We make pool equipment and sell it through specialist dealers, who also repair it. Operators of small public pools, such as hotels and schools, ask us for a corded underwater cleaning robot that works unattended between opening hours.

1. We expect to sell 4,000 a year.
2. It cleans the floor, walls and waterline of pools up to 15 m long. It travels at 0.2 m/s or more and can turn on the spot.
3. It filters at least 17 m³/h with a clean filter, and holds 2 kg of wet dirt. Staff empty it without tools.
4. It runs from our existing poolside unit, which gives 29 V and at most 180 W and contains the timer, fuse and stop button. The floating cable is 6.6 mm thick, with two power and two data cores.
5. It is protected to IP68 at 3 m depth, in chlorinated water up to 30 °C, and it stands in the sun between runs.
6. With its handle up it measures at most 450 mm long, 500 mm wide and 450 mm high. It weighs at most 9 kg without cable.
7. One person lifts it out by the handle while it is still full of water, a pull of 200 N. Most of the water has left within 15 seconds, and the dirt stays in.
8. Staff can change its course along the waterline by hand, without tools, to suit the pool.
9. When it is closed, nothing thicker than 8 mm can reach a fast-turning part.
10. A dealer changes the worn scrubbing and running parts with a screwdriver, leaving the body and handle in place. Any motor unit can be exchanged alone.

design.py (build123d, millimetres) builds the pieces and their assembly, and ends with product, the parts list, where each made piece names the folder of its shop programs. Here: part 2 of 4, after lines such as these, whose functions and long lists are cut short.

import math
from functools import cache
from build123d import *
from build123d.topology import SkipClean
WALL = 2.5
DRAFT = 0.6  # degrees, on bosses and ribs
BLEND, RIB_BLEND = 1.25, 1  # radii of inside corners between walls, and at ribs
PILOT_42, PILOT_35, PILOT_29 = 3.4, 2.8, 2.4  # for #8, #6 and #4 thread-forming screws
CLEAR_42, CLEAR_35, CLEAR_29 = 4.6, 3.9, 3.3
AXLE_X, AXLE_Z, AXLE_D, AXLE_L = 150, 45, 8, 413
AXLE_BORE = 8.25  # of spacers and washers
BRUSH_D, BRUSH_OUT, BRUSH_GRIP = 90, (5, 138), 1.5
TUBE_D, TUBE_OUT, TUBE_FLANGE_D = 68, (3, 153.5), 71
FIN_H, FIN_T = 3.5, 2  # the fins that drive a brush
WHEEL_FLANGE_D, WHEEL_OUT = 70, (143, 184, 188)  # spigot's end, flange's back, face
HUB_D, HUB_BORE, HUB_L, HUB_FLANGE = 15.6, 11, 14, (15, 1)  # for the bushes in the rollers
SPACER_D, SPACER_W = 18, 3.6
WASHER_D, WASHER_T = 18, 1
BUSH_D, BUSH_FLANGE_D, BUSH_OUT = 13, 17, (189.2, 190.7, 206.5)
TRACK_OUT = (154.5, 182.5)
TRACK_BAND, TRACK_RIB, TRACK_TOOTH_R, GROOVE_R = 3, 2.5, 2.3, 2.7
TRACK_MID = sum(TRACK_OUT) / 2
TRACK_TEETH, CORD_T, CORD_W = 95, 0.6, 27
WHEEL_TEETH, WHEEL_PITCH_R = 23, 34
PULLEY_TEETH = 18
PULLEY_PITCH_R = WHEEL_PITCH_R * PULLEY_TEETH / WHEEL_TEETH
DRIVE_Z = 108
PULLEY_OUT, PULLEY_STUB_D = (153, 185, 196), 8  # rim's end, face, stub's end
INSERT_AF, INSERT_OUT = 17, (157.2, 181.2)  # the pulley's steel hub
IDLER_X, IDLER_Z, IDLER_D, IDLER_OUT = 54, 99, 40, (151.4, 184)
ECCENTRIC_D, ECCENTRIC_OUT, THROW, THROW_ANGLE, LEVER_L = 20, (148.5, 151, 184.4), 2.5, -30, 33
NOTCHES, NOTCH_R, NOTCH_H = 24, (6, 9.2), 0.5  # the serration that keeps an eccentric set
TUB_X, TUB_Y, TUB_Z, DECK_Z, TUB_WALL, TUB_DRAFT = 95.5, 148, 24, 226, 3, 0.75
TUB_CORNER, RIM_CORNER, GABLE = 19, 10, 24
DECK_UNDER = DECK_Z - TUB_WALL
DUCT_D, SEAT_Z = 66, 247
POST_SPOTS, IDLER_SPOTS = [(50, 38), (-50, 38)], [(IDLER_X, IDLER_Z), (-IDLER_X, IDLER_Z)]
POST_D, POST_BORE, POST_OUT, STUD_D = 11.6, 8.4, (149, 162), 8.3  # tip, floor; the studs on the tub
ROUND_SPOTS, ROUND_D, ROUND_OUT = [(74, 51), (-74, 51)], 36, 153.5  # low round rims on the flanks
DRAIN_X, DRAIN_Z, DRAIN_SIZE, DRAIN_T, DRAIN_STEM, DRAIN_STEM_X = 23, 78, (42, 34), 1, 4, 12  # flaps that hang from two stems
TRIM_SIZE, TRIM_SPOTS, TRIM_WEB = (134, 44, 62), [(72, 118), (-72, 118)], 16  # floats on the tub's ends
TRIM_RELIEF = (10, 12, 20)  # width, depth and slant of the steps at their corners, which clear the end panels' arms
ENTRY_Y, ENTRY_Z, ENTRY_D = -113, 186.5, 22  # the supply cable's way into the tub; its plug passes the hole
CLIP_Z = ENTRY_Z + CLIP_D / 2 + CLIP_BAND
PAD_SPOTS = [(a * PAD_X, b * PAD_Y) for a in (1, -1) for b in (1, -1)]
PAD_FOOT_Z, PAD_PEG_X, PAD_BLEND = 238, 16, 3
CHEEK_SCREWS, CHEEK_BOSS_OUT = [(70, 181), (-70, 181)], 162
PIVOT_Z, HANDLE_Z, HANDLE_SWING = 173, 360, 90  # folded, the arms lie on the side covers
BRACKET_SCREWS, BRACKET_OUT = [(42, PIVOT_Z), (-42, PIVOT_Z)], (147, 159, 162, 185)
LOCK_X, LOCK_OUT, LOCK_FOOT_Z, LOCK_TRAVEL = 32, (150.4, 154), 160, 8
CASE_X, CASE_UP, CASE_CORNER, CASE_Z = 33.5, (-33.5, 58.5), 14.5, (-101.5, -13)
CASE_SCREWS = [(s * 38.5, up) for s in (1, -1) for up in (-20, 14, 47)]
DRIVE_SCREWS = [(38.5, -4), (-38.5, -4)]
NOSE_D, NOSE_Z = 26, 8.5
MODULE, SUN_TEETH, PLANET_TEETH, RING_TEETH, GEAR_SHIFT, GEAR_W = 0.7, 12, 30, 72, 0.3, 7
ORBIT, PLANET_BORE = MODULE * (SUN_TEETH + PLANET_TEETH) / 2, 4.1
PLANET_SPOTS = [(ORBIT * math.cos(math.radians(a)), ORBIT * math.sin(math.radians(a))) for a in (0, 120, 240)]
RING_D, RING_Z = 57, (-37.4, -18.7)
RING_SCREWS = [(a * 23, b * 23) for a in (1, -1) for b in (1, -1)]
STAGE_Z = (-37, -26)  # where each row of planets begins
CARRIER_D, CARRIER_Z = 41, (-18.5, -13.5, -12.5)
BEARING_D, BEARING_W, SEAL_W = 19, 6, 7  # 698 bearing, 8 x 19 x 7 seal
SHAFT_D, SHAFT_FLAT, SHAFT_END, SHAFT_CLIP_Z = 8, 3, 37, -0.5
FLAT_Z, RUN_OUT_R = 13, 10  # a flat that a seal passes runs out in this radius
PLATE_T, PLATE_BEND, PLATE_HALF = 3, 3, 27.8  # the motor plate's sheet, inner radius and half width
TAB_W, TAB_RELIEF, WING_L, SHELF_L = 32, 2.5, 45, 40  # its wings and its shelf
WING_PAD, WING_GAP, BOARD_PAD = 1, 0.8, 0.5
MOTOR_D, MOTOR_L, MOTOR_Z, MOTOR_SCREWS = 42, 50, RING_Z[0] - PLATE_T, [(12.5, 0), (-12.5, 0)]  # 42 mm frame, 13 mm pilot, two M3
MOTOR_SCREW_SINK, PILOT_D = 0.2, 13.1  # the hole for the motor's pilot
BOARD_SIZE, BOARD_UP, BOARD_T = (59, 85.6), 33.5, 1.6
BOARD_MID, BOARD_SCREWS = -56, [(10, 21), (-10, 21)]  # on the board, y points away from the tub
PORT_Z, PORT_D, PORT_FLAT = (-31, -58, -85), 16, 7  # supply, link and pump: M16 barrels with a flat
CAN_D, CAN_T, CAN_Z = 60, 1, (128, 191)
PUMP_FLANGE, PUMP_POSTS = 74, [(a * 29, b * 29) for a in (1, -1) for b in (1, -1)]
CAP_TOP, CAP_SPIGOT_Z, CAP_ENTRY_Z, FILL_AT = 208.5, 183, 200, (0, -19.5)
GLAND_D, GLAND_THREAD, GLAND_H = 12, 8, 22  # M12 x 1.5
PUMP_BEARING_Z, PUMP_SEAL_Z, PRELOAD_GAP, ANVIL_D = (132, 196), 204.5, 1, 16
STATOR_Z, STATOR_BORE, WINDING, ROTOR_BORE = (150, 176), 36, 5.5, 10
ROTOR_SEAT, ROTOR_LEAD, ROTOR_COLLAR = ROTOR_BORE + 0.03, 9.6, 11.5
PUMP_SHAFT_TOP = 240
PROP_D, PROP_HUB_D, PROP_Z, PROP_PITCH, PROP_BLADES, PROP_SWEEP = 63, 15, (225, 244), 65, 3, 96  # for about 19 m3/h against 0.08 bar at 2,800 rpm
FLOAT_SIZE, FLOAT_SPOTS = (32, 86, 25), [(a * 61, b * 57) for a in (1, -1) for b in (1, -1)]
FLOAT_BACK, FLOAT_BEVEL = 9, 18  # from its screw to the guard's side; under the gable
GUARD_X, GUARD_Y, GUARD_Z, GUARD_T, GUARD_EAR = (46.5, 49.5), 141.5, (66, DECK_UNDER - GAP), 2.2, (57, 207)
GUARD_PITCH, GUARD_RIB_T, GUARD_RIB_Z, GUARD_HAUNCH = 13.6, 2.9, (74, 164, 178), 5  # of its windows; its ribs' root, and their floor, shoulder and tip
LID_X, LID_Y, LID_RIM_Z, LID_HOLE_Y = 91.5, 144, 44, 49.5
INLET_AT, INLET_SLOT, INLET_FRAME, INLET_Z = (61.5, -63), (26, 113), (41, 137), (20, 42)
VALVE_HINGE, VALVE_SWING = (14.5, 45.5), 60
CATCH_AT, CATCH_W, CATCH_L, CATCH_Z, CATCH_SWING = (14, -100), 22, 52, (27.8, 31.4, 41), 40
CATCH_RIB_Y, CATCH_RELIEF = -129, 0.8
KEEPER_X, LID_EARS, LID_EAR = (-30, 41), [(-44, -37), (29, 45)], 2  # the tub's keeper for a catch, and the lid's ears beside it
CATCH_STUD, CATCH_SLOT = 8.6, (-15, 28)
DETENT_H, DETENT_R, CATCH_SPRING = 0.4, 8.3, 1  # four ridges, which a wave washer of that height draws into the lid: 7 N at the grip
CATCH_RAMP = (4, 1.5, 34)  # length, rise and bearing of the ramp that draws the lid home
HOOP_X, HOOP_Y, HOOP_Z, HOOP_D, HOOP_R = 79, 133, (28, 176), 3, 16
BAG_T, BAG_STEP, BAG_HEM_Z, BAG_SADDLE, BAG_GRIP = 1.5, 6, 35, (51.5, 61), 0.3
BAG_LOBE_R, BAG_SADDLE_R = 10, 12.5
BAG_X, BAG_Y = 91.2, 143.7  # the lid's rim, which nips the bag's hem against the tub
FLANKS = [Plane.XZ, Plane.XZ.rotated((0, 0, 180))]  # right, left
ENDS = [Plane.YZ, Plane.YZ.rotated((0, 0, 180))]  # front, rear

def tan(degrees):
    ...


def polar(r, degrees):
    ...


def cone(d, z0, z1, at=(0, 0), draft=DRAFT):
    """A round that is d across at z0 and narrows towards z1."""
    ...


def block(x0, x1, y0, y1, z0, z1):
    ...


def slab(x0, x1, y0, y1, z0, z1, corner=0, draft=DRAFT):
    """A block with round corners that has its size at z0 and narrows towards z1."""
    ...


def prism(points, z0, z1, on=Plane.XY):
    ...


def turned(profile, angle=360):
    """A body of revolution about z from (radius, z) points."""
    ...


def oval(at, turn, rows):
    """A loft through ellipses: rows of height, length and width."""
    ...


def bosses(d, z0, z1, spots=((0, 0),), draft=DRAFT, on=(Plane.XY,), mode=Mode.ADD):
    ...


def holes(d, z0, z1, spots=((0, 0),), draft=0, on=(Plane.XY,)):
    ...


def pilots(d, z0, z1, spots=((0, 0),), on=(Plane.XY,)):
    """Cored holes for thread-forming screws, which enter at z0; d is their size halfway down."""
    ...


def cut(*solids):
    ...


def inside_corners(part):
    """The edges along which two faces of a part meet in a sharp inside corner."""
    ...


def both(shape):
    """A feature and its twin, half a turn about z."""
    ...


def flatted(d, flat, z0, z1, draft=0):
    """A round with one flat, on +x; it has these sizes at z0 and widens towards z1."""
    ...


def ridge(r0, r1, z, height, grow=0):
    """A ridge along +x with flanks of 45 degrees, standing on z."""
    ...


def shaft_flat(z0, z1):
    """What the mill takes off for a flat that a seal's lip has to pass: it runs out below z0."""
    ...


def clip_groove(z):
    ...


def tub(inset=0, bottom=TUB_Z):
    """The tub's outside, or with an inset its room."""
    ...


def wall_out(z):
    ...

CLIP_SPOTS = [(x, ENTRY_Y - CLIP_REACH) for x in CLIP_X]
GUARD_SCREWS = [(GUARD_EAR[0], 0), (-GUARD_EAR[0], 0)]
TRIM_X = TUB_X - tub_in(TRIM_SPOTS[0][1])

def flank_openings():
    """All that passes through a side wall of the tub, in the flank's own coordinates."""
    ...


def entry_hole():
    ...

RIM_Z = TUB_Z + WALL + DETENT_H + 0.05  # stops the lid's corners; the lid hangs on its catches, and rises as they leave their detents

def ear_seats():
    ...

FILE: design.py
@cache
def make_chassis():
    with BuildPart() as chassis:
        add(tub())
        add(slab(-TUB_X, TUB_X, -TUB_Y, TUB_Y, TUB_Z, RIM_Z + WALL, RIM_CORNER, TUB_DRAFT))
        cut(tub(TUB_WALL, TUB_Z - 1))
        fillet(inside_corners(chassis).filter_by_position(Axis.Z, DECK_Z - 2 * GABLE, DECK_Z), BLEND)
        cut(slab(-TUB_X + TUB_WALL, TUB_X - TUB_WALL, -TUB_Y + TUB_WALL, TUB_Y - TUB_WALL, TUB_Z, RIM_Z, RIM_CORNER - TUB_WALL, TUB_DRAFT))
        # the deck: duct, feet for the roof, and bosses for floats, guard and cable clips
        bosses(DUCT_D + 2 * WALL + 0.4, DECK_Z - 1, SEAT_Z - 0.2)
        bosses(15, DECK_Z - 1, PAD_FOOT_Z, PAD_SPOTS, 1)
        bosses(8.6, DECK_Z - 1, DECK_Z + 9, FLOAT_SPOTS)
        fillet(inside_corners(chassis).group_by(Axis.Z)[-1], RIB_BLEND)
        cut(turned([(0, DECK_UNDER - 1), (DUCT_D / 2 + 2.2, DECK_UNDER - 1), (DUCT_D / 2 + 0.2, DECK_Z), (DUCT_D / 2, SEAT_Z), (0, SEAT_Z)]))
        holes(10, DECK_UNDER - 1, PAD_FOOT_Z - TUB_WALL, PAD_SPOTS, 1)
        holes(CLEAR_42, DECK_UNDER - 1, PAD_FOOT_Z + 1, PAD_SPOTS + PUMP_POSTS)
        pilots(PILOT_42, DECK_UNDER - 1, DECK_Z + 10, FLOAT_SPOTS)
        for spots, z in ((GUARD_SCREWS, GUARD_EAR[1]), (CLIP_SPOTS, CLIP_Z)):
            add([cone(8.4, z, DECK_Z, at, -DRAFT).intersect(tub(1)).solid() for at in spots])
            cut(*[cone(PILOT_42 + 0.1, z, DECK_Z, at).intersect(tub(TUB_WALL)).solid() for at in spots])
        # the flanks and the ends
        for spots, out in ((POST_SPOTS + IDLER_SPOTS, POST_OUT[1]), (BRACKET_SCREWS, BRACKET_OUT[1]), (CHEEK_SCREWS, CHEEK_BOSS_OUT)):
            for at in spots:
                bosses(STUD_D, wall_out(at[1]) - 1, out, [at], 0.5, FLANKS)
                if at not in IDLER_SPOTS:  # those stand in collars
                    fillet(chassis.edges(Select.NEW), RIB_BLEND)
                pilots(PILOT_42, out + 1, wall_out(at[1]) - 1.2, [at], FLANKS)
        (r0, r1), seat = NOTCH_R, ECCENTRIC_OUT[0]
        collars = [Pos(*at) * turned([(3, 146), (r1 + 0.6, 146), (r1 + 0.5, seat), (3, seat)]) for at in IDLER_SPOTS]
        collars += [Pos(*at) * Rot(Z=a) * ridge(r0 + 0.3, r1 - 0.3, seat, NOTCH_H) for at in IDLER_SPOTS for a in range(0, 360, 90)]
        guides = [slab(x - 1.2, x + 1.2, *zs, 144.5, LOCK_OUT[0] - 0.3) for x in (-28, 28) for zs in ((150, PIVOT_Z - 8), (PIVOT_Z + 8, 208))]
        keeper = slab(*KEEPER_X, TUB_Z, CATCH_Z[1] + 3.5, 146.5, 154, 1)
        pockets = [slab(x0, x1, TUB_Z + WALL, CATCH_Z[1] + 0.8, 155, 148) for x0, x1 in ((KEEPER_X[0] + WALL, CATCH_SLOT[0] - 3), (CATCH_SLOT[1] + 3, KEEPER_X[1] - WALL))]
        rests = [slab(s * (LOCK_X + 0.6), s * (LOCK_X + 4.2), z, z + 10, 144.5, BRACKET_OUT[0]) for s in (1, -1) for z in (143, 188)]  # take the handle's moment
        ribs = [slab(x - 1.2, x + 1.2, z + s * 3, z + s * 14, 144.5, BRACKET_OUT[1] - 0.5) for x, z in BRACKET_SCREWS for s in (1, -1)]  # stiffen the bracket's studs for a lift by one end
        rims = [cone(ROUND_D + 0.3, 135, ROUND_OUT, at) - cone(ROUND_D - 2 * WALL, 135, ROUND_OUT, at, -DRAFT) for at in ROUND_SPOTS]
        add([(flank * feature - tub(1)).solid() for flank in FLANKS for feature in (*rims, *guides)])
        fillet(chassis.edges(Select.NEW), RIB_BLEND)
        add([flank * feature for flank in FLANKS for feature in (*collars, *rests, *ribs, keeper)])
        bosses(8.8, TRIM_X - 1, TRIM_X + TRIM_WEB, TRIM_SPOTS, on=ENDS)
        pilots(PILOT_42, TRIM_X + TRIM_WEB + 1, TRIM_X - 0.5, TRIM_SPOTS, ENDS)
        cut(*[flank * opening for flank in FLANKS for opening in flank_openings() + pockets], entry_hole(), *ear_seats())
    return chassis.part


@cache
def make_drain_valve():
    """A limp rubber flap on two barbed stems: suction shuts it, and 10 mm of water opens it. The four empty the tub in ten seconds."""
    (w, l), stem = DRAIN_SIZE, DRAIN_STEM / 2
    barb = turned([(0, -6), (1.3, -6), (stem + 0.7, -3.8), (stem + 0.7, -TUB_WALL), (stem, -TUB_WALL), (stem, 0), (0, 0)])
    with BuildPart() as valve:
        add(slab(-w / 2, w / 2, -l, 4, 0, DRAIN_T, 3))
        add(slab(1 - w / 2, w / 2 - 1, -3, 3, DRAIN_T, 2.4, 2, 10))
        add([Pos(s * DRAIN_STEM_X, 0) * barb for s in (1, -1)])
    return valve.part


def guard_body(inset=0, past=0):
    (x0, x1), (z0, z1) = GUARD_X, GUARD_Z
    with BuildPart() as body:
        with BuildSketch(Plane.XZ) as section:
            Polygon((-x0 + inset, z0 + inset), (x0 - inset, z0 + inset), (x1 - inset, z1 + inset), (-x1 + inset, z1 + inset), align=None)
            fillet(section.vertices().group_by(Axis.Y)[0], 10 - inset)
        extrude(amount=GUARD_Y + past, both=True)
    return body.part.solid()


GUARD_BARS = [(k - 9.5) * GUARD_PITCH for k in range(20)]
GUARD_RIBS = [2 * k * GUARD_PITCH for k in range(-4, 5)]


def guard_windows(side):
    """The openings in one wall, and on -x the notch for the supply cable."""
    rows = [block(side * 42, side * 52, y - 5.3, y + 5.3, z, z + 21) for y in GUARD_BARS for z in range(80, 170, 24)]
    return rows + [block(-42, -52, ENTRY_Y - 6, ENTRY_Y + 6, ENTRY_Z - 6, 225)] * (side < 0)


def guard_rib(y):
    """A U behind a bar, which carries the suction of a clogged bag; the middle one cradles the pump, the outer ones the drives."""
    floor, shoulder, tip = GUARD_RIB_Z
    x, wall = CASE_X if y else CAN_D / 2 + CAN_T, GUARD_X[0] + 1
    half = [(x - GUARD_HAUNCH, floor), (x, floor + GUARD_HAUNCH), (x + (shoulder - floor) * tan(DRAFT), shoulder), (wall, tip), (wall, tip + 1)]
    with BuildPart() as rib:
        add(slab(-GUARD_X[1], GUARD_X[1], -GUARD_RIB_T / 2, GUARD_RIB_T / 2, GUARD_Z[0] + 1, tip, draft=0.5))
        add(guard_body(1), mode=Mode.INTERSECT)
        cut(prism(half + [(-a, b) for a, b in reversed(half)], -GUARD_RIB_T, GUARD_RIB_T, Plane.XZ))
    return Pos(0, y) * rib.part


@cache
def make_guard_screen():
    x, z = GUARD_EAR
    with BuildPart() as guard:
        add(guard_body())
        cut(guard_body(GUARD_T, 1))
        add([guard_rib(y) for y in GUARD_RIBS])
        add(both(slab(GUARD_X[1] - 1.5, x + 7, -9, 9, z, z - 3, 0.5, 0)))
        holes(CLEAR_42, z - 4, z + 1, GUARD_SCREWS)
        cut(*both(block(x, x + 8, -CLEAR_42 / 2, CLEAR_42 / 2, z - 4, z + 1)))
        cut(*guard_windows(1), *guard_windows(-1), *[block(cx - 10.5, cx + 10.5, y - 5.3, y + 5.3, 60, 70) for y in GUARD_BARS for cx in (-24, 0, 24)])
    return guard.part


@cache
def make_float():
    w, l, h = FLOAT_SIZE
    x = w - FLOAT_BACK
    with BuildPart() as foam:
        add(slab(-FLOAT_BACK, x, -l / 2, l / 2, 0, h, 5, 1))
        cut(prism([(x - FLOAT_BEVEL, h), (x, h - FLOAT_BEVEL), (x, h)], -l, l, Plane.XZ))
        holes(5.6, 0, h, draft=1)
    return foam.part


@cache
def make_trim_float():
    """Four of them leave the flooded robot half a kilogram heavy, so that the jet's 15 N holds it to a wall."""
    (l, h, t), (width, depth, slant) = TRIM_SIZE, TRIM_RELIEF
    x = l / 2 - width
    with BuildPart() as foam:
        add(slab(-l / 2, l / 2, -h / 2, h / 2, 0, t, 6, 1))
        with BuildSketch(Plane.XY.offset(t)):
            with PolarLocations(0, 2):
                Polygon((x, h / 2), (x + h / 2 * tan(slant), 0), (x, -h / 2), (l, -h / 2), (l, h / 2), align=None)
        extrude(amount=-depth, taper=1, mode=Mode.SUBTRACT)
        holes(9, 0, t, draft=-1)
        holes(16, TRIM_WEB + 0.3, t, draft=-1)
    return foam.part


# ---------------------------------------------------------------- rollers and tracks

def toothed(pitch_r, teeth, z0, z1):
    """A drum with round grooves for the track's teeth, the first on +x; true to size under the track's middle, it narrows to a chamfer at z1."""
    r = pitch_r - TRACK_BAND / 2
    on = lambda z: (r + (z - TRACK_MID) * tan(DRAFT), z)
    drum = turned([(0, z0), on(z0), on(z1 + 1), (on(z1)[0] - 0.7, z1), (0, z1)])
    return drum, [cone(2 * GROOVE_R, z0, z1 - 12, polar(r, k * 360 / teeth), -DRAFT) for k in range(teeth)]


def tube_r(out):
    return TUBE_D / 2 - (TUBE_OUT[1] - out) * tan(0.5)


@cache
def make_wheel():
    spigot, back, face = WHEEL_OUT
    drum, grooves = toothed(WHEEL_PITCH_R, WHEEL_TEETH, back, TUBE_OUT[1])
    r = WHEEL_FLANGE_D / 2
    with BuildPart() as wheel:
        add(drum)
        add(turned([(0, TUBE_OUT[1]), *[(tube_r(out) - WALL + 0.02, out) for out in (TUBE_OUT[1], spigot + 1)], (tube_r(spigot) - WALL - 0.7, spigot), (0, spigot)]))
        cut(*grooves)
        add(turned([(0, back), (r, back), (r - 0.05, face - 2), (r - 1.5, face), (0, face)]))
        holes(56, spigot, face - 3, draft=0.8)
        bosses(HUB_D, face - 2, face - HUB_L - 1)
        add([Rot(Z=30 + 60 * k) * slab(7, 28.5, -1, 1, face - 2, face - HUB_L) for k in range(6)])
        fillet(inside_corners(wheel).filter_by(lambda edge: math.hypot((edge @ 0.5).X, (edge @ 0.5).Y) < 28), RIB_BLEND)
        holes(HUB_BORE, face, spigot, draft=DRAFT)
        holes(9, face - 4, face + 1, [polar(18, 60 * k) for k in range(6)])  # to flood
    return wheel.part


def fins(z1, root):
    """Six fins on a wheel tube, from that far under its face, up to z1; four lean, so that the mould's halves leave them along x."""
    z0, half = BRUSH_OUT[0] - 1, FIN_T / 2
    r, grow = tube_r(z0), tube_r(z1) - tube_r(z0)
    fin = lambda corners, way: Solid.extrude(Face(Wire.make_polygon([(*p, z0) for p in corners])), (*way, z1 - z0))
    x, y = polar(r, 30)
    leaning = fin([(x - root, y - half), (x + FIN_H, y - half + 0.1), (x + FIN_H, y + half - 0.1), (x - root, y + half)], (grow * r / x, 0))
    upright = fin([(half, r - root), (half - 0.1, r + FIN_H), (0.1 - half, r + FIN_H), (-half, r - root)], (0, grow))
    return [*both(leaning), *both(leaning.mirror(Plane.XZ)), *both(upright)]


@cache
def make_wheel_tube():
    inner, outer = TUBE_OUT
    with BuildPart() as tube:
        add(turned([(0, inner), (tube_r(inner), inner), (tube_r(outer), outer), (tube_r(outer) - WALL, outer), (tube_r(inner + WALL) - WALL, inner + WALL), (0, inner + WALL)]))
        bosses(HUB_D, inner + 1, inner + HUB_L + 1)
        add([Rot(Z=30 + 60 * k) * slab(7, 31, -1, 1, inner + 1, inner + HUB_L) for k in range(6)])
        fillet(inside_corners(tube), RIB_BLEND)
        bosses(TUBE_FLANGE_D, inner, BRUSH_OUT[0], draft=0)  # keeps the brush from walking inward
        add(fins(BRUSH_OUT[1] - 2, 1.7))
        # a key that lies in one of the wheel's grooves
        add(cone(2 * GROOVE_R + 0.3, outer, inner + 1, (WHEEL_PITCH_R - TRACK_BAND / 2, 0), -0.55).intersect(cone(2 * tube_r(outer) - 2, outer, inner, draft=0.5)).solid())
        holes(HUB_BORE, inner, inner + HUB_L + 2, draft=DRAFT)
        holes(10, inner - 1, inner + 4, [polar(19, 60 * k) for k in range(6)])
    return tube.part


@cache
def make_hub_bush():
    """Pressed into each end of a roller; it runs in water on the standing axle, and its flange takes the thrust."""
    (flange_d, flange_t), r, bore = HUB_FLANGE, HUB_BORE / 2 + 0.04, AXLE_D / 2 + 0.07
    tip = r - (HUB_L - 0.8) * tan(DRAFT)
    with BuildPart() as bush:
        add(turned([(bore + 0.6, flange_t), (flange_d / 2, flange_t), (flange_d / 2, 0), (r, 0), (tip, 0.8 - HUB_L), (tip - 0.4, -HUB_L), (bore + 0.3, -HUB_L),
                    (bore, 0.3 - HUB_L), (bore + 0.13, flange_t - 0.5)]))
    return bush.part


@cache
def make_brush():
    inner, outer = BRUSH_OUT
    with BuildPart() as brush:
        add(turned([(tube_r(inner) - BRUSH_GRIP, inner), (BRUSH_D / 2, inner), (BRUSH_D / 2, outer), (tube_r(outer) - BRUSH_GRIP, outer)]))
        cut(*fins(outer + 1, 4))
    return brush.part


@cache
def make_axle():
    with BuildPart() as axle:
        Cylinder(AXLE_D / 2, AXLE_L)
        chamfer(axle.edges().filter_by(GeomType.CIRCLE), 0.5)
    return axle.part


@cache
def make_axle_bush():
    face, shoulder, end = BUSH_OUT
    r, bore, lean = BUSH_D / 2 + 0.04, AXLE_D / 2 + 0.03, (end - 0.8 - shoulder) * tan(DRAFT)
    with BuildPart() as bush:
        add(turned([(bore + 0.7, face), (BUSH_FLANGE_D / 2, face), (BUSH_FLANGE_D / 2, shoulder), (r, shoulder), (r - lean, end - 0.8), (r - 0.7, end), (bore, end), (bore, end - 4), (bore + 0.15, face + 0.5)]))
    return bush.part


@cache
def make_centre_spacer():
    with BuildPart() as spacer:
        bosses(SPACER_D, -SPACER_W / 2, SPACER_W / 2)
        holes(AXLE_BORE, -SPACER_W, SPACER_W)
    return spacer.part


@cache
def make_thrust_washer():
    with BuildPart() as washer:
        bosses(WASHER_D, 0, WASHER_T, draft=0)
        holes(AXLE_BORE, 0, WASHER_T)
    return washer.part


def insert_outline(z0, z1):
    with BuildPart() as outline:
        with BuildSketch(Plane.XY.offset(z0)) as section:
            RegularPolygon(INSERT_AF / 2, 6, major_radius=False)
            fillet(section.vertices(), 1.5)
        extrude(amount=z1 - z0)
    return outline.part.solid()


def insert_bore(z0, z1):
    return flatted(SHAFT_D + 0.06, SHAFT_FLAT + 0.03, z0, z1)


@cache
def make_pulley_hub():
    """At 5 N m its flat bears 90 MPa, and its hexagon presses on the acetal with 5."""
    with BuildPart() as hub:
        add(insert_outline(*INSERT_OUT))
        cut(insert_bore(*INSERT_OUT))
    return hub.part


@cache
def make_drive_pulley():
    rim, face, stub = PULLEY_OUT
    mouth, floor = INSERT_OUT
    drum, grooves = toothed(PULLEY_PITCH_R, PULLEY_TEETH, face - 1, rim)
    with BuildPart() as pulley:
        add(drum)
        cut(*grooves)
        holes(41.5, rim, floor, draft=DRAFT)
        bosses(INSERT_AF + 6.5, floor, mouth - 2)
        add([Rot(Z=50 + 60 * k) * slab(10, 21.3, -1.1, 1.1, floor, mouth) for k in range(6)])
        fillet(inside_corners(pulley), RIB_BLEND)
        bosses(13.6, face, face - 2, draft=0)
        bosses(PULLEY_STUB_D, face, stub)
        cut(insert_outline(mouth, floor))
        holes(SHAFT_D + 2.5, mouth - 2, mouth, draft=30)
        holes(3.8, stub + 1, floor, draft=DRAFT)
    return pulley.part


def journal_r(out):
    return ECCENTRIC_D / 2 - (out - ECCENTRIC_OUT[1]) * tan(0.55)


@cache
def make_eccentric():
    """Its lever, along the throw on +x, is pushed round from below; the side plate's screw then clamps its serration."""
    back, flange, face = ECCENTRIC_OUT
    r, waist = STUD_D / 2 + 0.08, POST_OUT[1] + 1
    with BuildPart() as eccentric:
        with BuildSketch(Plane.XY.offset(back)):
            with Locations((THROW, 0)):
                Circle(ECCENTRIC_D / 2 + 2.3)
            with Locations((LEVER_L / 2, 0)):
                SlotOverall(LEVER_L, 10)
        extrude(amount=flange - back)
        add(Pos(THROW, 0) * turned([(0, flange), *[(journal_r(out), out) for out in (flange, face - 0.5)], (journal_r(face) - 0.4, face), (0, face)]))
        with BuildSketch(Plane.XY.offset(face)):
            SlotArc(Edge.make_three_point_arc(*[polar(7.9, 0) if a == 0 else polar(7.2, a) for a in (-52, 0, 52)]), 3.5)
        extrude(amount=flange + 1 - face, taper=0.55, mode=Mode.SUBTRACT)
        cut(turned([(0, back), (r + 0.5, back), (r, back + 0.5), (r - 0.14, waist), (r + 0.06, face - 0.4), (r + 0.35, face), (0, face)]))
        cut(*[Rot(Z=k * 360 / NOTCHES) * ridge(*NOTCH_R, back, NOTCH_H + 0.03) for k in range(NOTCHES)])
    return eccentric.part


@cache
def make_tension_wheel():
    inner, outer = IDLER_OUT
    mid, r, hub = (inner + outer) / 2, IDLER_D / 2, ECCENTRIC_D / 2 + 2.4
    bore = [journal_r(out) + 0.12 for out in IDLER_OUT]
    with BuildPart() as wheel:
        add(turned([(bore[0], inner + 0.6), (bore[0] + 0.6, inner), (hub, inner), (hub + 0.15, mid - 1.2), (r - 2.8, mid - 1.2), (r - 2.65, inner), (r - 1.7, inner), (r - 0.13, inner + 3),
                    (r, mid), (r - 0.15, outer), (r - 2.65, outer), (r - 2.8, mid + 1.2), (hub, mid + 1.2), (hub - 0.15, outer), (bore[1], outer)]))
    return wheel.part


# The wheels that the track passes, anticlockwise: x, height, and the pitch line's radius (negative where the track's back runs on it)
IDLER_PITCH_R = IDLER_D / 2 + TRACK_RIB + TRACK_BAND / 2 - 0.1
AXIS_X, AXIS_Z = (at + throw for at, throw in zip(IDLER_SPOTS[0], polar(THROW, THROW_ANGLE)))
TRACK_WHEELS = [(AXLE_X, AXLE_Z, WHEEL_PITCH_R), (AXIS_X, AXIS_Z, -IDLER_PITCH_R), (0, DRIVE_Z, PULLEY_PITCH_R),
                (-AXIS_X, AXIS_Z, -IDLER_PITCH_R), (-AXLE_X, AXLE_Z, WHEEL_PITCH_R)]


def track_line(offset=0):
    """The track's pitch line, or a line that far outside it, as an arc and a straight for each wheel."""
    pairs = list(zip(TRACK_WHEELS, TRACK_WHEELS[1:] + TRACK_WHEELS[:1]))
    outward = [math.degrees(math.atan2(b[1] - a[1], b[0] - a[0]) - math.acos((a[2] - b[2]) / math.dist(a[:2], b[:2]))) for a, b in pairs]
    on = lambda wheel, angle: Vector(wheel[:2]) + Vector(polar(wheel[2] + offset, angle))
    edges = []
    for k, (a, b) in enumerate(pairs):
        way = math.copysign(1, a[2])
        wrap = way * (way * (outward[k] - outward[k - 1]) % 360)
        edges += [Edge.make_three_point_arc(*(on(a, outward[k] - wrap * f) for f in (1, 0.5, 0))), Edge.make_line(on(a, outward[k]), on(b, outward[k]))]
    return edges


@cache
def track_teeth():
    """The place of each tooth on the pitch line, with +x along the track and -y outward."""
    edges = track_line()
    length, places = sum(e.length for e in edges), []
    for k in range(TRACK_TEETH):
        s, i = (k + 0.5) * length / TRACK_TEETH, 0
        while s > edges[i].length:
            s, i = s - edges[i].length, i + 1
        way = edges[i].tangent_at(s / edges[i].length)
        places.append(Pos(edges[i].position_at(s / edges[i].length)) * Rot(Z=math.degrees(math.atan2(way.Y, way.X))))
    return places


def in_mesh(wheel, toward):
    """The place of a toothed wheel, turned so that a groove takes the tooth at the middle of its wrap."""
    centre = Vector(wheel[:2])
    tooth = min((p.position - centre for p in track_teeth()), key=lambda v: (v - Vector(polar(wheel[2], toward))).length)
    return Pos(centre) * Rot(Z=math.degrees(math.atan2(tooth.Y, tooth.X)))


def track_band(thickness):
    return Face(Wire(track_line(thickness / 2)), [Wire(track_line(-thickness / 2))])


@cache
def make_track_cord():
    """A row of turns on the pitch line: the peak pull of 190 N stretches it by 0.2 per cent."""
    with BuildPart() as cord:
        with BuildSketch(Plane.XY.offset(TRACK_OUT[0])):
            add(track_band(CORD_T))
        extrude(amount=CORD_W, dir=(0, 0, 1))
    return cord.part


@cache
def make_track():
    half = TRACK_BAND / 2
    with BuildPart() as track:
        with BuildSketch(Plane.XY.offset(TRACK_OUT[0])):
            add(track_band(TRACK_BAND))
            with Locations(track_teeth()):
                with Locations((0, half)):
                    Circle(TRACK_TOOTH_R)
                Polygon((-1.2, -half - TRACK_RIB), (1.2, -half - TRACK_RIB), (2, -0.9), (-2, -0.9), align=None)
        extrude(amount=TRACK_OUT[1] - TRACK_OUT[0], dir=(0, 0, 1))
        cut(make_track_cord())
    return track.part

# ---------------------------------------------------------------- drive unit

def gear_outline(teeth, shift, tip, root, thin=0.06):
    """Involute teeth of 20 degrees, the first on +x; thin is taken off each for backlash."""
    alpha, pitch = math.radians(20), MODULE * teeth / 2
    base, involute = pitch * math.cos(alpha), lambda a: math.tan(a) - a
    half = lambda r: math.degrees((MODULE * (math.pi / 2 + 2 * shift * math.tan(alpha)) - thin) / (2 * pitch) + involute(alpha) - involute(math.acos(min(1, base / r))))
    radii = [max(base, root), (max(base, root) + tip) / 2, tip]
    edges = []
    for k in range(teeth):
        at, pitch_angle = k * 360 / teeth, 360 / teeth
        rise, fall = ([polar(r, at + s * half(r)) for r in radii[::-s]] for s in (-1, 1))
        gap = [fall[-1], polar(root, at + half(root)), polar(root, at + pitch_angle - half(root)), polar(radii[0], at + pitch_angle - half(root))]
        edges += [Edge.make_three_point_arc(*rise), Edge.make_line(rise[-1], fall[0]), Edge.make_three_point_arc(*fall)]
        edges += [Edge.make_line(a, b) for a, b in zip(gap, gap[1:]) if math.dist(a, b) > 1e-6]
    return Face(Wire(edges))


def gear(teeth, shift, z0, z1):
    pitch = MODULE * teeth / 2
    return Pos(Z=z0) * Solid.extrude(gear_outline(teeth, shift, pitch + MODULE * (1 + shift), pitch - MODULE * (1.25 - shift)), (0, 0, z1 - z0))


def lead_ins(d, z0, z1, size=0.3):
    """The chamfers at both mouths of a bore."""
    return [cone(d + 2 * size, z, z + way * 2 * size, draft=45) for z, way in ((z0, 1), (z1, -1))]


def case_slab(inset, z0, z1, draft=0.0):
    """The drive case's outline, that far inside its outer face at the mouth."""
    return slab(-CASE_X + inset, CASE_X - inset, CASE_UP[0] + inset, CASE_UP[1] - inset, z0, z1, CASE_CORNER - inset, draft)


def case_flange(z0, z1):
    ears = [slab(math.copysign(20, x), x + math.copysign(4.5, x), up - 4.5, up + 4.5, z0, z1, 4.3, 1) for x, up in CASE_SCREWS]
    return case_slab(-2.5, z0, z1, 1).fuse(*ears).clean()


BEARING_SEAT = BEARING_D - 0.04  # in plastics
O_RING_INSET, BEARING_Z = 0.5, (-0.5 - BEARING_W, -0.5 - 2 * BEARING_W)


@cache
def make_gear_housing():
    mouth, ring = CASE_Z[1], RING_Z[1]
    with BuildPart() as housing:
        add(case_flange(mouth, mouth + 4))
        bosses(7.4, mouth + 3, -0.6, CASE_SCREWS)
        bosses(8.8, mouth, 0, DRIVE_SCREWS)
        bosses(NOSE_D + 0.3, mouth + 3, NOSE_Z)
        fillet(housing.edges(Select.NEW), BLEND)
        add(case_slab(-2.2, mouth + 3, -2, DRAFT) - case_slab(0, -1, mouth + 2, DRAFT))  # stiffens the plate behind the O-ring
        add([Rot(Z=a) * slab(12, r + 1, -1, 1, mouth + 3, -2.5) for a, r in ((0, CASE_X), (90, CASE_UP[1]), (180, CASE_X), (270, -CASE_UP[0]))])
        for low in (BOARD_UP - 2.1, BOARD_UP + BOARD_T + 0.1):  # forks for the board's edge
            add([slab(x - 2, x + 2, low, low + 2, mouth + 1, mouth - 3) for x in (24, -24)])
        # the ring gear's seat and pilot
        add(turned([(26.6, mouth + 1), (30.4, mouth + 1), (30.3, ring - 2), (RING_D / 2 + 0.06, ring - 2), (RING_D / 2 + 0.04, ring), (26.7, ring)]))
        cut(*[cone(12.5, ring - 3, ring, at, 0) for at in RING_SCREWS])
        bosses(7.6, mouth + 1, ring, RING_SCREWS)
        bosses(7.4, mouth + 3, -2, RING_SCREWS)
        pilots(PILOT_29, ring - 1, -4.5, RING_SCREWS)
        pilots(PILOT_29, mouth - 1, 0, CASE_SCREWS)
        pilots(PILOT_42, 1, mouth - 1, DRIVE_SCREWS)
        cut(case_slab(O_RING_INSET - 1.35, mouth - 1, mouth + 1.55) - case_slab(O_RING_INSET + 1.35, mouth - 2, mouth + 2))
        r = BEARING_SEAT / 2
        cut(turned([(0, mouth - 1), (r + 0.4, mouth - 1), (r + 0.4, mouth), (r, mouth + 0.4), (r, -0.5), (8, -0.5), (8, 1.2), (r, 1.2), (r, NOSE_Z - 0.5), (r + 0.4, NOSE_Z), (0, NOSE_Z)]))
    return housing.part


PORTS = [Pos(0, CASE_UP[1] - WALL - (CASE_Z[1] - z) * tan(TUB_DRAFT), z) * Rot(X=-90 - TUB_DRAFT) for z in PORT_Z]  # on the case's ceiling, with z upward


@cache
def make_drive_case():
    end, mouth = CASE_Z
    with BuildPart() as case:
        add(case_slab(0, mouth, end, TUB_DRAFT))
        add(case_flange(mouth, mouth - 3.5))
        cut(case_slab(WALL, mouth, end + WALL, TUB_DRAFT))
        fillet(inside_corners(case), BLEND)
        holes(CLEAR_29, mouth - 4, mouth + 1, CASE_SCREWS)
        cut(*[port * flatted(PORT_D + 0.1, PORT_FLAT + 0.05, -0.5, WALL + 1, 2) for port in PORTS])
    return case.part


@cache
def make_case_o_ring():
    path = case_slab(O_RING_INSET, CASE_Z[1] + 0.78, 0).faces().sort_by(Axis.Z)[0].outer_wire()
    with BuildPart() as ring:
        with BuildSketch(Plane(path @ 0, z_dir=path % 0)):
            Circle(1)
        sweep(path=path)
    return ring.part


def ring_outline(z0, z1):
    ears = [cone(8, z0, z1, at, 0) for at in RING_SCREWS] + [Rot(Z=a) * block(26, math.hypot(*RING_SCREWS[0]), -4, 4, z0, z1) for a in (45, 135, 225, 315)]
    return cone(RING_D, z0, z1, draft=0).fuse(*ears).clean()


def ring_bore(z0, z1):
    pitch = MODULE * RING_TEETH / 2
    spaces = gear_outline(RING_TEETH, -GEAR_SHIFT, pitch + MODULE * (1.25 - GEAR_SHIFT), pitch - MODULE * (0.85 + GEAR_SHIFT), -0.06)
    return Pos(Z=z0) * Rot(Z=180 / RING_TEETH) * Solid.extrude(spaces, (0, 0, z1 - z0))


@cache
def make_ring_gear():
    with BuildPart() as ring:
        add(ring_outline(*RING_Z))
        cut(ring_bore(*RING_Z))
        holes(CLEAR_29, *RING_Z, RING_SCREWS)
    return ring.part


@cache
def make_planet():
    with BuildPart() as planet:
        add(Rot(Z=180 / PLANET_TEETH) * gear(PLANET_TEETH, -GEAR_SHIFT, 0, GEAR_W))
        cut(*[turned([(4, z), (7.6, z), (7.5, z + depth), (4.1, z + depth)]) for z, depth in ((0, 2.2), (GEAR_W, -2.2))])
        holes(PLANET_BORE, 0, GEAR_W)
        cut(*lead_ins(PLANET_BORE, 0, GEAR_W))
    return planet.part


@cache
def make_output_planet():
    with BuildPart() as planet:
        add(Rot(Z=180 / PLANET_TEETH) * gear(PLANET_TEETH, -GEAR_SHIFT, 0, GEAR_W))
        holes(PLANET_BORE, 0, GEAR_W)
        cut(*lead_ins(PLANET_BORE, 0, GEAR_W))
    return planet.part


PLANET_PIN_HOLE = 3.98
SUN_Z, SUN_BORE = (STAGE_Z[0] + 0.2, STAGE_Z[0] + 0.2 + GEAR_W), 3.15


@cache
def make_motor_pinion():
    with BuildPart() as pinion:
        add(gear(SUN_TEETH, GEAR_SHIFT, *SUN_Z))
        holes(SUN_BORE, *SUN_Z)
        cut(*lead_ins(SUN_BORE, *SUN_Z))
    return pinion.part


@cache
def make_first_carrier():
    """Carries the first planets on its pins, and is the sun of the second row."""
    back, front = STAGE_Z[0] + GEAR_W + 0.4, STAGE_Z[1] - 0.4
    with BuildPart() as carrier:
        bosses(CARRIER_D, back, front)
        add(gear(SUN_TEETH, GEAR_SHIFT, front, STAGE_Z[1] + GEAR_W + 0.2))
        bosses(4, back, STAGE_Z[0] + 0.3, PLANET_SPOTS, 0)
        holes(3.26, back, STAGE_Z[1] + GEAR_W + 1, draft=-DRAFT)
    return carrier.part


@cache
def make_output_carrier():
    back, front, hub = CARRIER_Z
    with BuildPart() as carrier:
        bosses(CARRIER_D, back, front, draft=0)
        bosses(11.5, front, hub, draft=0)
        holes(PLANET_PIN_HOLE, back, front, PLANET_SPOTS)
        cut(flatted(SHAFT_D - 0.02, SHAFT_FLAT - 0.01, back, hub))
    return carrier.part


@cache
def make_output_shaft():
    """Ground without lead and hard-chromed, for the seal's lip."""
    back, r = CARRIER_Z[0], SHAFT_D / 2
    with BuildPart() as shaft:
        add(turned([(0, back), (r - 0.5, back), (r, back + 0.5), (r, SHAFT_END - 0.7), (r - 0.7, SHAFT_END), (0, SHAFT_END)]))
        cut(clip_groove(SHAFT_CLIP_Z))
        cut(block(SHAFT_FLAT, 5, -5, 5, back, CARRIER_Z[2]), shaft_flat(FLAT_Z, SHAFT_END))
    return shaft.part


WING_X = CASE_X - WALL - WING_GAP - (CASE_Z[1] - MOTOR_Z + PLATE_BEND) * tan(TUB_DRAFT)
SHELF_UP = BOARD_UP - BOARD_PAD
# The motor plate's tabs: direction, where the bend begins, its angle, and the straight behind it
TABS = [(0, WING_X - PLATE_T - PLATE_BEND, 90 + TUB_DRAFT, WING_L), (90, SHELF_UP - PLATE_T - PLATE_BEND, 90, SHELF_L),
        (180, WING_X - PLATE_T - PLATE_BEND, 90 + TUB_DRAFT, WING_L)]
BOARD = Pos(0, BOARD_UP, BOARD_MID) * Rot(X=-90)


def tab_face(way, start, angle):
    """The outer face of a tab's straight: x runs along it, z points outward."""
    return Rot(Z=way) * Pos(start, 0, MOTOR_Z - PLATE_BEND) * Rot(Y=angle) * Pos(Z=PLATE_BEND + PLATE_T)


@cache
def make_motor_plate():
    """Its wings lead the heat of motor and board to the case's wet walls, 5 K/W in all; its shelf carries the board."""
    half = TAB_W / 2
    with BuildPart() as plate:
        with BuildSketch(Plane.XY.offset(MOTOR_Z)):
            RectangleRounded(2 * PLATE_HALF, 2 * PLATE_HALF, PLATE_HALF - RING_SCREWS[0][0])
            for way, start, *_ in TABS:
                with Locations(Rot(Z=way) * Pos(start, 0)):
                    Rectangle(10, TAB_W + 2 * TAB_RELIEF, align=(Align.MIN, Align.CENTER), mode=Mode.SUBTRACT)
        extrude(amount=PLATE_T)
        for way, start, angle, length in TABS:
            root = Face(Wire.make_polygon([(start, y, z) for y, z in ((-half, MOTOR_Z), (half, MOTOR_Z), (half, RING_Z[0]), (-half, RING_Z[0]))]))
            add(Rot(Z=way) * Solid.revolve(root, angle, Axis((start, 0, MOTOR_Z - PLATE_BEND), (0, 1, 0))))
            add(tab_face(way, start, angle) * block(0, length, -half, half, -PLATE_T, 0))
        holes(PILOT_D, MOTOR_Z, RING_Z[0])
        holes(CLEAR_29, MOTOR_Z, RING_Z[0], RING_SCREWS)
        holes(3, 0, -5, BOARD_SCREWS, on=[BOARD])  # M3
        with Locations([(*at, RING_Z[0]) for at in MOTOR_SCREWS]):
            CounterSinkHole(1.7, 3.4 + MOTOR_SCREW_SINK, counter_sink_angle=90)
    return plate.part


@cache
def make_wing_pad():
    with BuildPart() as pad:
        add(block(0, WING_L - 1, -TAB_W / 2, TAB_W / 2, 0, WING_PAD))
    return pad.part


@cache
def make_board_pad():
    front = BOARD_MID - MOTOR_Z + PLATE_BEND
    with BuildPart() as pad:
        add(block(-TAB_W / 2, TAB_W / 2, front, front + SHELF_L, -BOARD_PAD, 0))
        holes(3.2, 0, -BOARD_PAD, BOARD_SCREWS)
    return pad.part


@cache
def make_drive_motor():
    with BuildPart() as motor:
        bosses(MOTOR_D, -MOTOR_L, 0, draft=0)
        fillet(motor.edges().group_by(Axis.Z)[-1], 1.5)
        bosses(13, -MOTOR_L - 4, 3, draft=0)
        add([block(x - 0.25, x + 0.25, -2, 2, -MOTOR_L - 6, -MOTOR_L) for x in (14, -14)])
        holes(3, -4, 0, MOTOR_SCREWS)
        holes(3.2, -MOTOR_L - 5, 5)
    return motor.part


@cache
def make_motor_shaft():
    with BuildPart() as shaft:
        bosses(3.175, -MOTOR_L - 4, 13, draft=0)
    return shaft.part


BOARD_CORNER, BOARD_NOTCH = 2, (34, 9)  # the motor's leads pass down through the notch


@cache
def make_control_board():
    with BuildPart() as board:
        with BuildSketch() as outline:
            Rectangle(*BOARD_SIZE)
            with Locations((0, BOARD_SIZE[1] / 2)):
                Rectangle(*BOARD_NOTCH, align=(Align.CENTER, Align.MAX), mode=Mode.SUBTRACT)
            fillet(outline.vertices(), BOARD_CORNER)
        extrude(amount=BOARD_T)
        holes(3.2, 0, BOARD_T, BOARD_SCREWS)
    return board.part


# ---------------------------------------------------------------- pump, which is filled with oil

def can_wall(offset):
    """The drawn can's inner (0) or outer (CAN_T) face as a solid of revolution, filled up to the flange."""
    (floor, top), r = CAN_Z, CAN_D / 2 + offset
    with BuildPart() as form:
        with BuildSketch(Plane.XZ) as half:
            Polygon((0, floor - offset), (r, floor - offset), (r, top - offset), (90, top - offset), (90, top + 20), (0, top + 20), align=None)
            corners = half.vertices().filter_by(lambda v: abs(v.X - r) < 1e-6).sort_by(Axis.Y)
            fillet(corners[0], 4 + offset)
            fillet(half.vertices().sort_by_distance((r, top - offset))[0], 4 - offset)
        revolve(axis=Axis.Z)
    return form.part.solid()


def pump_flange(z0, z1, draft=0.0):
    half = PUMP_FLANGE / 2
    return slab(-half, half, -half, half, z0, z1, half - PUMP_POSTS[0][0], draft)


@cache
def make_pump_can():
    with BuildPart() as can:
        add(can_wall(CAN_T))
        cut(can_wall(0))
        add(pump_flange(100, 200), mode=Mode.INTERSECT)
        holes(4.5, 180, 200, PUMP_POSTS)
    return can.part


CAP_ENTRY = Plane((0, PUMP_FLANGE / 2, CAP_ENTRY_Z), x_dir=(1, 0, 0), z_dir=(0, 1, 0))
CAP_GROOVE = (CAN_D / 2 - 1.6, CAP_SPIGOT_Z + 1.5, CAP_SPIGOT_Z + 4.15)  # root radius and sides, for a 2 mm cord
CAP_SEATS = (BEARING_D + 0.03, BEARING_D - 0.04)  # the upper bearing floats; the seal is pressed
CAP_SHOULDER_Z = PUMP_BEARING_Z[1] + BEARING_W + PRELOAD_GAP
CAP_UNDER, ENTRY_BORE, FILL_Z = CAP_TOP - 3, 10.5, CAP_TOP - 8.5
CAP_BOSS_Z = (PUMP_BEARING_Z[1] - 0.5, PUMP_SEAL_Z + SEAL_W + 0.3)


def cap_room():
    with BuildPart() as room:
        add(turned([(0, CAP_SPIGOT_Z), (26.4, CAP_SPIGOT_Z), (26.1, CAP_UNDER), (0, CAP_UNDER)]))
        fillet(room.edges().group_by(Axis.Z)[-1], BLEND)
    return room.part.solid()


def cap_moulding(stock=0.0):
    """The pump cap with that much left on its spigot, flange and seats, and in the holes that are tapped."""
    top, r, (seat, seal) = CAN_Z[1], CAN_D / 2 - 0.05 + stock, (d / 2 - stock for d in CAP_SEATS)
    low, high = CAP_BOSS_Z
    lean, waist = stock * 0.6, (top + DECK_UNDER) / 2
    with BuildPart() as cap:
        add(turned([(0, CAP_SPIGOT_Z), (r, CAP_SPIGOT_Z), (r + lean, top), (29.4, top), (29.1, CAP_TOP), (0, CAP_TOP)]))
        add(pump_flange(top - stock, top + 3.5, 2))
        bosses(9.2, top + 1, DECK_UNDER, PUMP_POSTS)
        add([Rot(Z=a) * slab(28, 38, -1.2, 1.2, top + 1, CAP_TOP - 1) for a in (45, 135, 225, 315)])
        fillet(inside_corners(cap).filter_by_position(Axis.Z, top + 1, CAP_TOP), RIB_BLEND)
        bosses(GLAND_D + 4.6, 0, -13, draft=-DRAFT, on=[CAP_ENTRY])
        cut(cap_room())
        add(turned([(0, low), (12.7, low), (12.9, CAP_TOP - 1), (12.8, high), (0, high)]))
        fillet(cap.edges(Select.NEW), RIB_BLEND)
        bosses(8.6, CAP_UNDER + 1, FILL_Z, [FILL_AT])
        cut(turned([(0, high), (seal + lean, high), (seal, PUMP_SEAL_Z), (8 - stock, PUMP_SEAL_Z), (8 - stock, CAP_SHOULDER_Z), (seat, CAP_SHOULDER_Z), (seat + lean, low), (0, low)]))
        holes(ENTRY_BORE - stock, 0, -14, draft=2 * stock, on=[CAP_ENTRY])
        holes(3.3 - stock / 2, CAP_TOP, FILL_Z, [FILL_AT], 2 * stock)
        for z in (top - stock, DECK_UNDER):
            pilots(PILOT_42, z, waist, PUMP_POSTS)
    return cap.part


@cache
def make_pump_cap():
    root, z0, z1 = CAP_GROOVE
    with BuildPart() as cap:
        add(cap_moulding())
        cut(turned([(root, z0), (31, z0), (31, z1), (root, z1)]))
        cut(turned([(CAN_D / 2 - 0.65, CAP_SPIGOT_Z), (31, CAP_SPIGOT_Z), (31, CAP_SPIGOT_Z + 0.6), (CAN_D / 2 - 0.05, CAP_SPIGOT_Z + 0.6)]))
        holes(GLAND_D, 0, -GLAND_THREAD - 1, on=[CAP_ENTRY])  # M12 x 1.5
        holes(4, CAP_TOP, FILL_Z, [FILL_AT])  # M4
    return cap.part


@cache
def make_end_shield():
    """Stands in the can's floor, with the lower bearing and the stator's shoulder. Through its middle an anvil backs the inner ring while the shaft is pressed in."""
    floor, r, seat, z = CAN_Z[0], CAN_D / 2 - 0.03, BEARING_SEAT / 2, PUMP_BEARING_Z[0]
    mouth = z + BEARING_W + 0.5
    with BuildPart() as shield:
        add(turned([(0, floor), (r - 4.2, floor), (r - 0.2, floor + 4), (r, STATOR_Z[0] - 6), (r, STATOR_Z[0]), (r - 1.7, STATOR_Z[0]), (r - 2.1, floor + 5.2), (r - 4.8, floor + WALL),
                    (12.4, floor + WALL), (12.3, mouth), (0, mouth)]))
        rib = slab(11.5, r - 1, -0.9, 0.9, floor + 1, floor + 9).intersect(cone(2 * (r - 4.4), floor + 1, floor + 9, draft=-45)).solid()
        add([Rot(Z=30 + 60 * k) * rib for k in range(6)])
        fillet(inside_corners(shield), RIB_BLEND)
        cut(turned([(0, mouth), (seat + 0.4, mouth), (seat, mouth - 0.4), (seat, z), (0, z)]))
        holes(ANVIL_D, floor, z)
    return shield.part


@cache
def make_pump_stator():
    z0, z1 = STATOR_Z
    with BuildPart() as stator:
        add(turned([(STATOR_BORE / 2, z0), (CAN_D / 2 - 0.03, z0), (CAN_D / 2 - 0.03, z1), (STATOR_BORE / 2, z1)]))
        add([turned([(19.3, z), (27.8, z), (27.8, z + 0.7 * h), (26.3, z + h), (20.8, z + h), (19.3, z + 0.7 * h)]) for z, h in ((z0, -WINDING), (z1, WINDING))])
        cut(*[Rot(Z=40 * k) * block(17, 19, -0.8, 0.8, z0, z1) for k in range(9)])
        cut(*[Rot(Z=40 * k) * block(18, 29, -0.5, 0.5, z, z + h) for k in range(9) for z, h in ((z0 - 1.5, -WINDING), (z1 + 1.5, WINDING))])
        add(block(19.5, 25, -5.5, 5.5, z1 + WINDING - 1, z1 + WINDING + 7))  # the keyed socket for its three phases
    return stator.part


@cache
def make_pump_rotor():
    with BuildPart() as rotor:
        bosses(STATOR_BORE - 1.2, *STATOR_Z, draft=0)
        holes(ROTOR_BORE, *STATOR_Z)
        cut(*[Rot(Z=60 * k) * block(14.5, 19, -0.3, 0.3, *STATOR_Z) for k in range(6)])
    return rotor.part


@cache
def make_pump_shaft():
    """The rotor is pressed on from below, up to the collar; the seal's lip runs on hard chrome."""
    (low, high), (seat, stop) = PUMP_BEARING_Z, STATOR_Z
    r, lead, body, collar = SHAFT_D / 2, ROTOR_LEAD / 2, ROTOR_SEAT / 2, ROTOR_COLLAR / 2
    with BuildPart() as shaft:
        add(turned([(0, low), (r - 0.5, low), (r, low + 0.5), (r, low + BEARING_W), (lead, low + BEARING_W), (lead, seat - 1), (body, seat), (body, stop), (collar, stop), (collar, high),
                    (r, high), (r, PUMP_SHAFT_TOP - 0.7), (r - 0.7, PUMP_SHAFT_TOP), (0, PUMP_SHAFT_TOP)]))
        cut(shaft_flat(PROP_Z[0] - 0.5, PUMP_SHAFT_TOP))
        holes(3, PUMP_SHAFT_TOP - 8, PUMP_SHAFT_TOP)
        holes(2.5, PUMP_SHAFT_TOP - 10.5, PUMP_SHAFT_TOP)
    return shaft.part


def helicoid(k, below, above, sweep=PROP_SWEEP, radii=(5, 36)):
    """A screw surface on the k-th blade, as a solid from that far below it to that far above."""
    mid = sum(PROP_Z) / 2
    sections = []
    for step in range(9):
        angle = sweep * (step / 8 - 0.5)
        z = mid + PROP_PITCH * angle / 360
        corners = [(radii[0], z - below), (radii[1], z - below), (radii[1], z + above), (radii[0], z + above)]
        sections.append(Wire.make_polygon([(*polar(r, angle + k * 360 / PROP_BLADES), h) for r, h in corners]))
    return Solid.make_loft(sections)


@cache
def make_propeller():
    z0, z1 = PROP_Z
    with BuildPart() as blade:
        with BuildSketch(Plane.XY.offset(z0 - 5)) as plan:
            with BuildLine():
                lead = PROP_SWEEP / 2 - 2
                Polyline(polar(PROP_D / 2, -lead), polar(6, -lead), polar(6, lead), polar(PROP_D / 2, lead))
                ThreePointArc(polar(PROP_D / 2, lead), (PROP_D / 2, 0), polar(PROP_D / 2, -lead))
            make_face()
            fillet(plan.vertices().group_by(Axis.X)[-1], 7)
        extrude(amount=30)
        add(helicoid(0, 1, 1), mode=Mode.INTERSECT)
    with BuildPart() as propeller:
        bosses(PROP_HUB_D, z0, z1, draft=0.5)
        add([Rot(Z=k * 360 / PROP_BLADES) * blade.part for k in range(PROP_BLADES)])
        cut(flatted(SHAFT_D + 0.02, SHAFT_FLAT + 0.01, PUMP_SHAFT_TOP, z0 - 1, 0.55))
        with Locations((0, 0, z1)):
            CounterSinkHole(1.7, 3.45, depth=5, counter_sink_angle=90)
    return propeller.part


# ---------------------------------------------------------------- bottom lid

def catch_recess(grow, z0, z1, draft=1):
    """The room in which a catch swings."""
    (x, y), r = CATCH_AT, CATCH_W / 2 + 2 + grow
    dx, dy = polar(r, 180 - CATCH_SWING)
    run = LID_Y + 6 + y + dy
    with BuildPart() as recess:
        with BuildSketch(Plane.XY.offset(z0)):
            with BuildLine():
                nose = ThreePointArc((x + r, y), (x, y + r), (x + dx, y + dy))
                Polyline(nose @ 1, (x + dx - run * tan(CATCH_SWING), -LID_Y - 6), (x + r, -LID_Y - 6), nose @ 0)
            make_face()
        extrude(amount=z1 - z0, dir=(0, 0, 1), taper=draft)
    return recess.part.solid()


def inlet_lead_in(grow=0):
    """The chamfer round a slot, which clears the radius under the inlet frame's flange."""
    (x, y), (w, l), c = INLET_AT, INLET_SLOT, 0.7 + grow
    return slab(x - w / 2 - 2.3 - c, x + w / 2 + 4.3 + c, y - l / 2 - 2.3 - c, y + l / 2 + 2.3 + c, TUB_Z, TUB_Z + 1, draft=45)


def lid_rim(inset, z0, z1):
    x, y = BAG_X - inset, BAG_Y - inset
    lean = (z0 - BAG_HEM_Z) * tan(1.2)
    return slab(-x + lean, x - lean, -y + lean, y - lean, z0, z1, 14.7 - inset - lean, 1.2)


HOOP_SPOTS = [(a * HOOP_X, b * HOOP_Y) for a in (1, -1) for b in (1, -1)]


@cache
def make_bottom_lid():
    floor, roof, top = TUB_Z + WALL, CATCH_Z[1], CATCH_Z[1] + CATCH_RELIEF + WALL
    (x, y), (w, l), within = INLET_AT, INLET_SLOT, lid_rim(1, TUB_Z + 1, LID_RIM_Z)
    with BuildPart() as housing:  # over a catch's recess
        add(block(-60, 60, -160, -70, TUB_Z, floor))
        add(catch_recess(WALL, floor, top))
        bosses(16, roof + 1, CATCH_Z[2] - CATCH_SPRING, [CATCH_AT])
        fillet(inside_corners(housing), BLEND)
        add(within, mode=Mode.INTERSECT)
    with BuildPart() as recess:
        add(catch_recess(0, TUB_Z - 1, roof + CATCH_RELIEF))
        fillet(recess.edges().group_by(Axis.Z)[-1], BLEND)
        cut(block(-60, 60, CATCH_RIB_Y - 0.8, CATCH_RIB_Y + 0.8, roof, 40), block(-60, 60, -160, 6 - LID_Y, roof, 40), cone(17, roof, 40, CATCH_AT, 0))  # the lands that the catch rides on
    with BuildPart() as lid:
        add(slab(-LID_X, LID_X, -LID_Y, LID_Y, TUB_Z, floor, 6, 1))
        add([ear for x0, x1 in LID_EARS for ear in both(slab(x0, x1, -LID_Y - LID_EAR, 2 - LID_Y, TUB_Z, floor, 1, 1))])
        add(lid_rim(0, floor, LID_RIM_Z) - slab(-BAG_X + 2, BAG_X - 2, -BAG_Y + 2, BAG_Y - 2, LID_RIM_Z + 1, floor - 1, 12.7))
        add(slab(-1.1, 1.1, 1 - BAG_Y, BAG_Y - 1, floor, floor + 15))  # the spine from catch to catch
        add([rib for at in (20, 80) for rib in both(slab(0, BAG_X - 1, at - 1, at + 1, floor, floor + 8))])
        bosses(8, floor, floor + 15, [(0, LID_HOLE_Y), (0, -LID_HOLE_Y)])
        bosses(7.6, floor, LID_RIM_Z, HOOP_SPOTS)
        fillet(inside_corners(lid).filter_by(lambda edge: within.is_inside(edge @ 0.5)), RIB_BLEND)
        add(both(housing.part))
        fillet(inside_corners(lid).filter_by_position(Axis.Z, top - 0.1, top + 0.1), 0.8)  # runs inside the radii of spine and rim
        cut(*both(recess.part), *both(cone(CATCH_STUD + 0.3, roof - 1, LID_RIM_Z, CATCH_AT, 0.5)))
        cut(*[notch for a in range(0, 360, 90) for notch in both(Pos(*CATCH_AT) * Rot(Z=a) * ridge(0, DETENT_R + 0.4, roof, DETENT_H + 0.05, 0.03))])
        cut(*both(block(x - w / 2 - 2.3, x + w / 2 + 4.3, y - l / 2 - 2.3, y + l / 2 + 2.3, TUB_Z - 1, floor + 1)))
        cut(*both(inlet_lead_in()))
        for s in (1, -1):  # slits under the inlet frame's flange, which let the edge spring past its barb
            cut(*both(block(x - 17, x + 17, y + s * (l / 2 + 4.5), y + s * (l / 2 + 6.5), TUB_Z - 1, floor + 1)))
        pilots(PILOT_42, LID_RIM_Z, TUB_Z - 1, [(0, LID_HOLE_Y), (0, -LID_HOLE_Y)])
        holes(HOOP_D + 0.1, HOOP_Z[0], LID_RIM_Z + 1, HOOP_SPOTS, -0.55)
    return lid.part


@cache
def make_inlet_frame():
    """Clips into the lid from below; its throat is the valve's seat."""
    (w, l), (fw, fl), (z0, z1) = INLET_SLOT, INLET_FRAME, INLET_Z
    x, z = VALVE_HINGE
    with BuildPart() as frame:
        add(slab(-fw / 2, fw / 2, -fl / 2, fl / 2, TUB_Z, z0, 1, 2))
        add(slab(-w / 2 - 2.2, w / 2 + 2.2, -l / 2 - 2.2, l / 2 + 2.2, TUB_Z, z1, 2))
        fillet(inside_corners(frame), RIB_BLEND)
        for s in (1, -1):
            add(slab(x - 6, x + 2.7, s * (l / 2 + 0.1), s * (l / 2 + 2.1), TUB_Z, z + 3, draft=0))
            add(prism([(s * (l / 2 + 1), TUB_Z + WALL + 0.05), (s * (l / 2 + 2.8), TUB_Z + WALL + 0.05), (s * (l / 2 + 2.8), TUB_Z + 3.2), (s * (l / 2 + 1), TUB_Z + 9)], -6, 4, Plane.YZ))
        cut(slab(-w / 2, w / 2, -l / 2, l / 2, z0, z1 + 0.01, RIB_BLEND))
        holes(2.2, -l, l, [VALVE_HINGE], on=[Plane.XZ])
    return frame.part


@cache
def make_inlet_valve():
    (w, l), seat = INLET_SLOT, INLET_Z[1]
    x, z = VALVE_HINGE
    half = l / 2 - 0.2
    with BuildPart() as valve:
        with BuildSketch(Plane.XZ):
            Polygon((-w / 2 - 2, seat), (x - 3, seat), (x, z - 0.5), (x - 1.6, z + 0.6), (x - 4, seat + 1.6), (-w / 2 - 2, seat + 1.6), align=None)
            with Locations(VALVE_HINGE):
                Circle(2.2)
            tail = [Vector(VALVE_HINGE) + Vector(p).rotate(Axis.Z, VALVE_SWING) for p in ((0.55, 0), (0.55, -7), (2.1, -7), (2.1, 0))]
            Polygon(*[(p.X, p.Y) for p in tail], align=None)  # stops against the throat
        extrude(amount=half, both=True)
        for s in (1, -1):
            holes(1.96, s * (half + 1), s * (half - 7.7), [VALVE_HINGE], on=[Plane.XZ])
    return valve.part


def catch_ramp():
    """The wedge that comes off under the tongue's leading edge."""
    (length, rise, bearing), low, rim = CATCH_RAMP, CATCH_Z[0], CATCH_W / 2
    wedge = prism([(rim - length, low), (rim + length, low), (rim + length, low + 2 * rise)], -rim - 2, rim + 2, Plane.XZ)
    return Pos(0, rim - CATCH_L) * Rot(Z=bearing - 90) * wedge


@cache
def make_lid_catch():
    low, high, stud = CATCH_Z
    with BuildPart() as catch:
        with BuildSketch(Plane.XY.offset(low)):
            with Locations((0, -(CATCH_L - CATCH_W / 2) / 2)):
                SlotCenterToCenter(CATCH_L - CATCH_W / 2, CATCH_W, rotation=90)
        extrude(amount=high - low, taper=1)
        add(oval((0, -28), 90, [(low, 22, 4.2), (INLET_Z[0] + 1, 17, 2.6)]))
        cut(catch_ramp())
        bosses(CATCH_STUD, high, stud, draft=0.5)
        add([Rot(Z=a) * ridge(3, DETENT_R, high, DETENT_H) for a in range(0, 360, 90)])
        pilots(PILOT_42, stud + 1, low + 0.8)
    return catch.part


@cache
def make_bag_hoop():
    with BuildPart() as hoop:
        with BuildLine(Plane.YZ) as path:
            FilletPolyline((-HOOP_Y, HOOP_Z[0]), (-HOOP_Y, HOOP_Z[1]), (HOOP_Y, HOOP_Z[1]), (HOOP_Y, HOOP_Z[0]), radius=HOOP_R)
        with BuildSketch(Plane((0, -HOOP_Y, HOOP_Z[0]))):
            Circle(HOOP_D / 2)
        sweep(path=path.line)
    return hoop.part


# The filter bag is sewn from a band, two sides and an elastic hem; the seam allowances, which lie inside, are left out
SACK_X, SACK_Y, SACK_Z = BAG_X - BAG_STEP + BAG_T, BAG_Y - BAG_STEP + BAG_T, (LID_RIM_Z + BAG_T, HOOP_Z[1] + HOOP_D / 2 + BAG_T)


def bag_section(inset=0):
    """Along the travel: two lobes over the hoops, and a saddle under the guard."""
    (foot, top), outer = SACK_Z, SACK_X - inset
    x, z = BAG_SADDLE[0] + inset, BAG_SADDLE[1] + BAG_T - inset
    half = [(outer, foot), (outer, top - inset), (x, top - inset), (x, z)]
    with BuildSketch() as section:
        Polygon(*half, *[(-a, b) for a, b in half[::-1]], align=None)
        fillet(section.vertices().group_by(Axis.Y)[-1], BAG_LOBE_R + BAG_T - inset)
        fillet(section.vertices().group_by(Axis.Y)[1], BAG_SADDLE_R + inset)
    return section.sketch
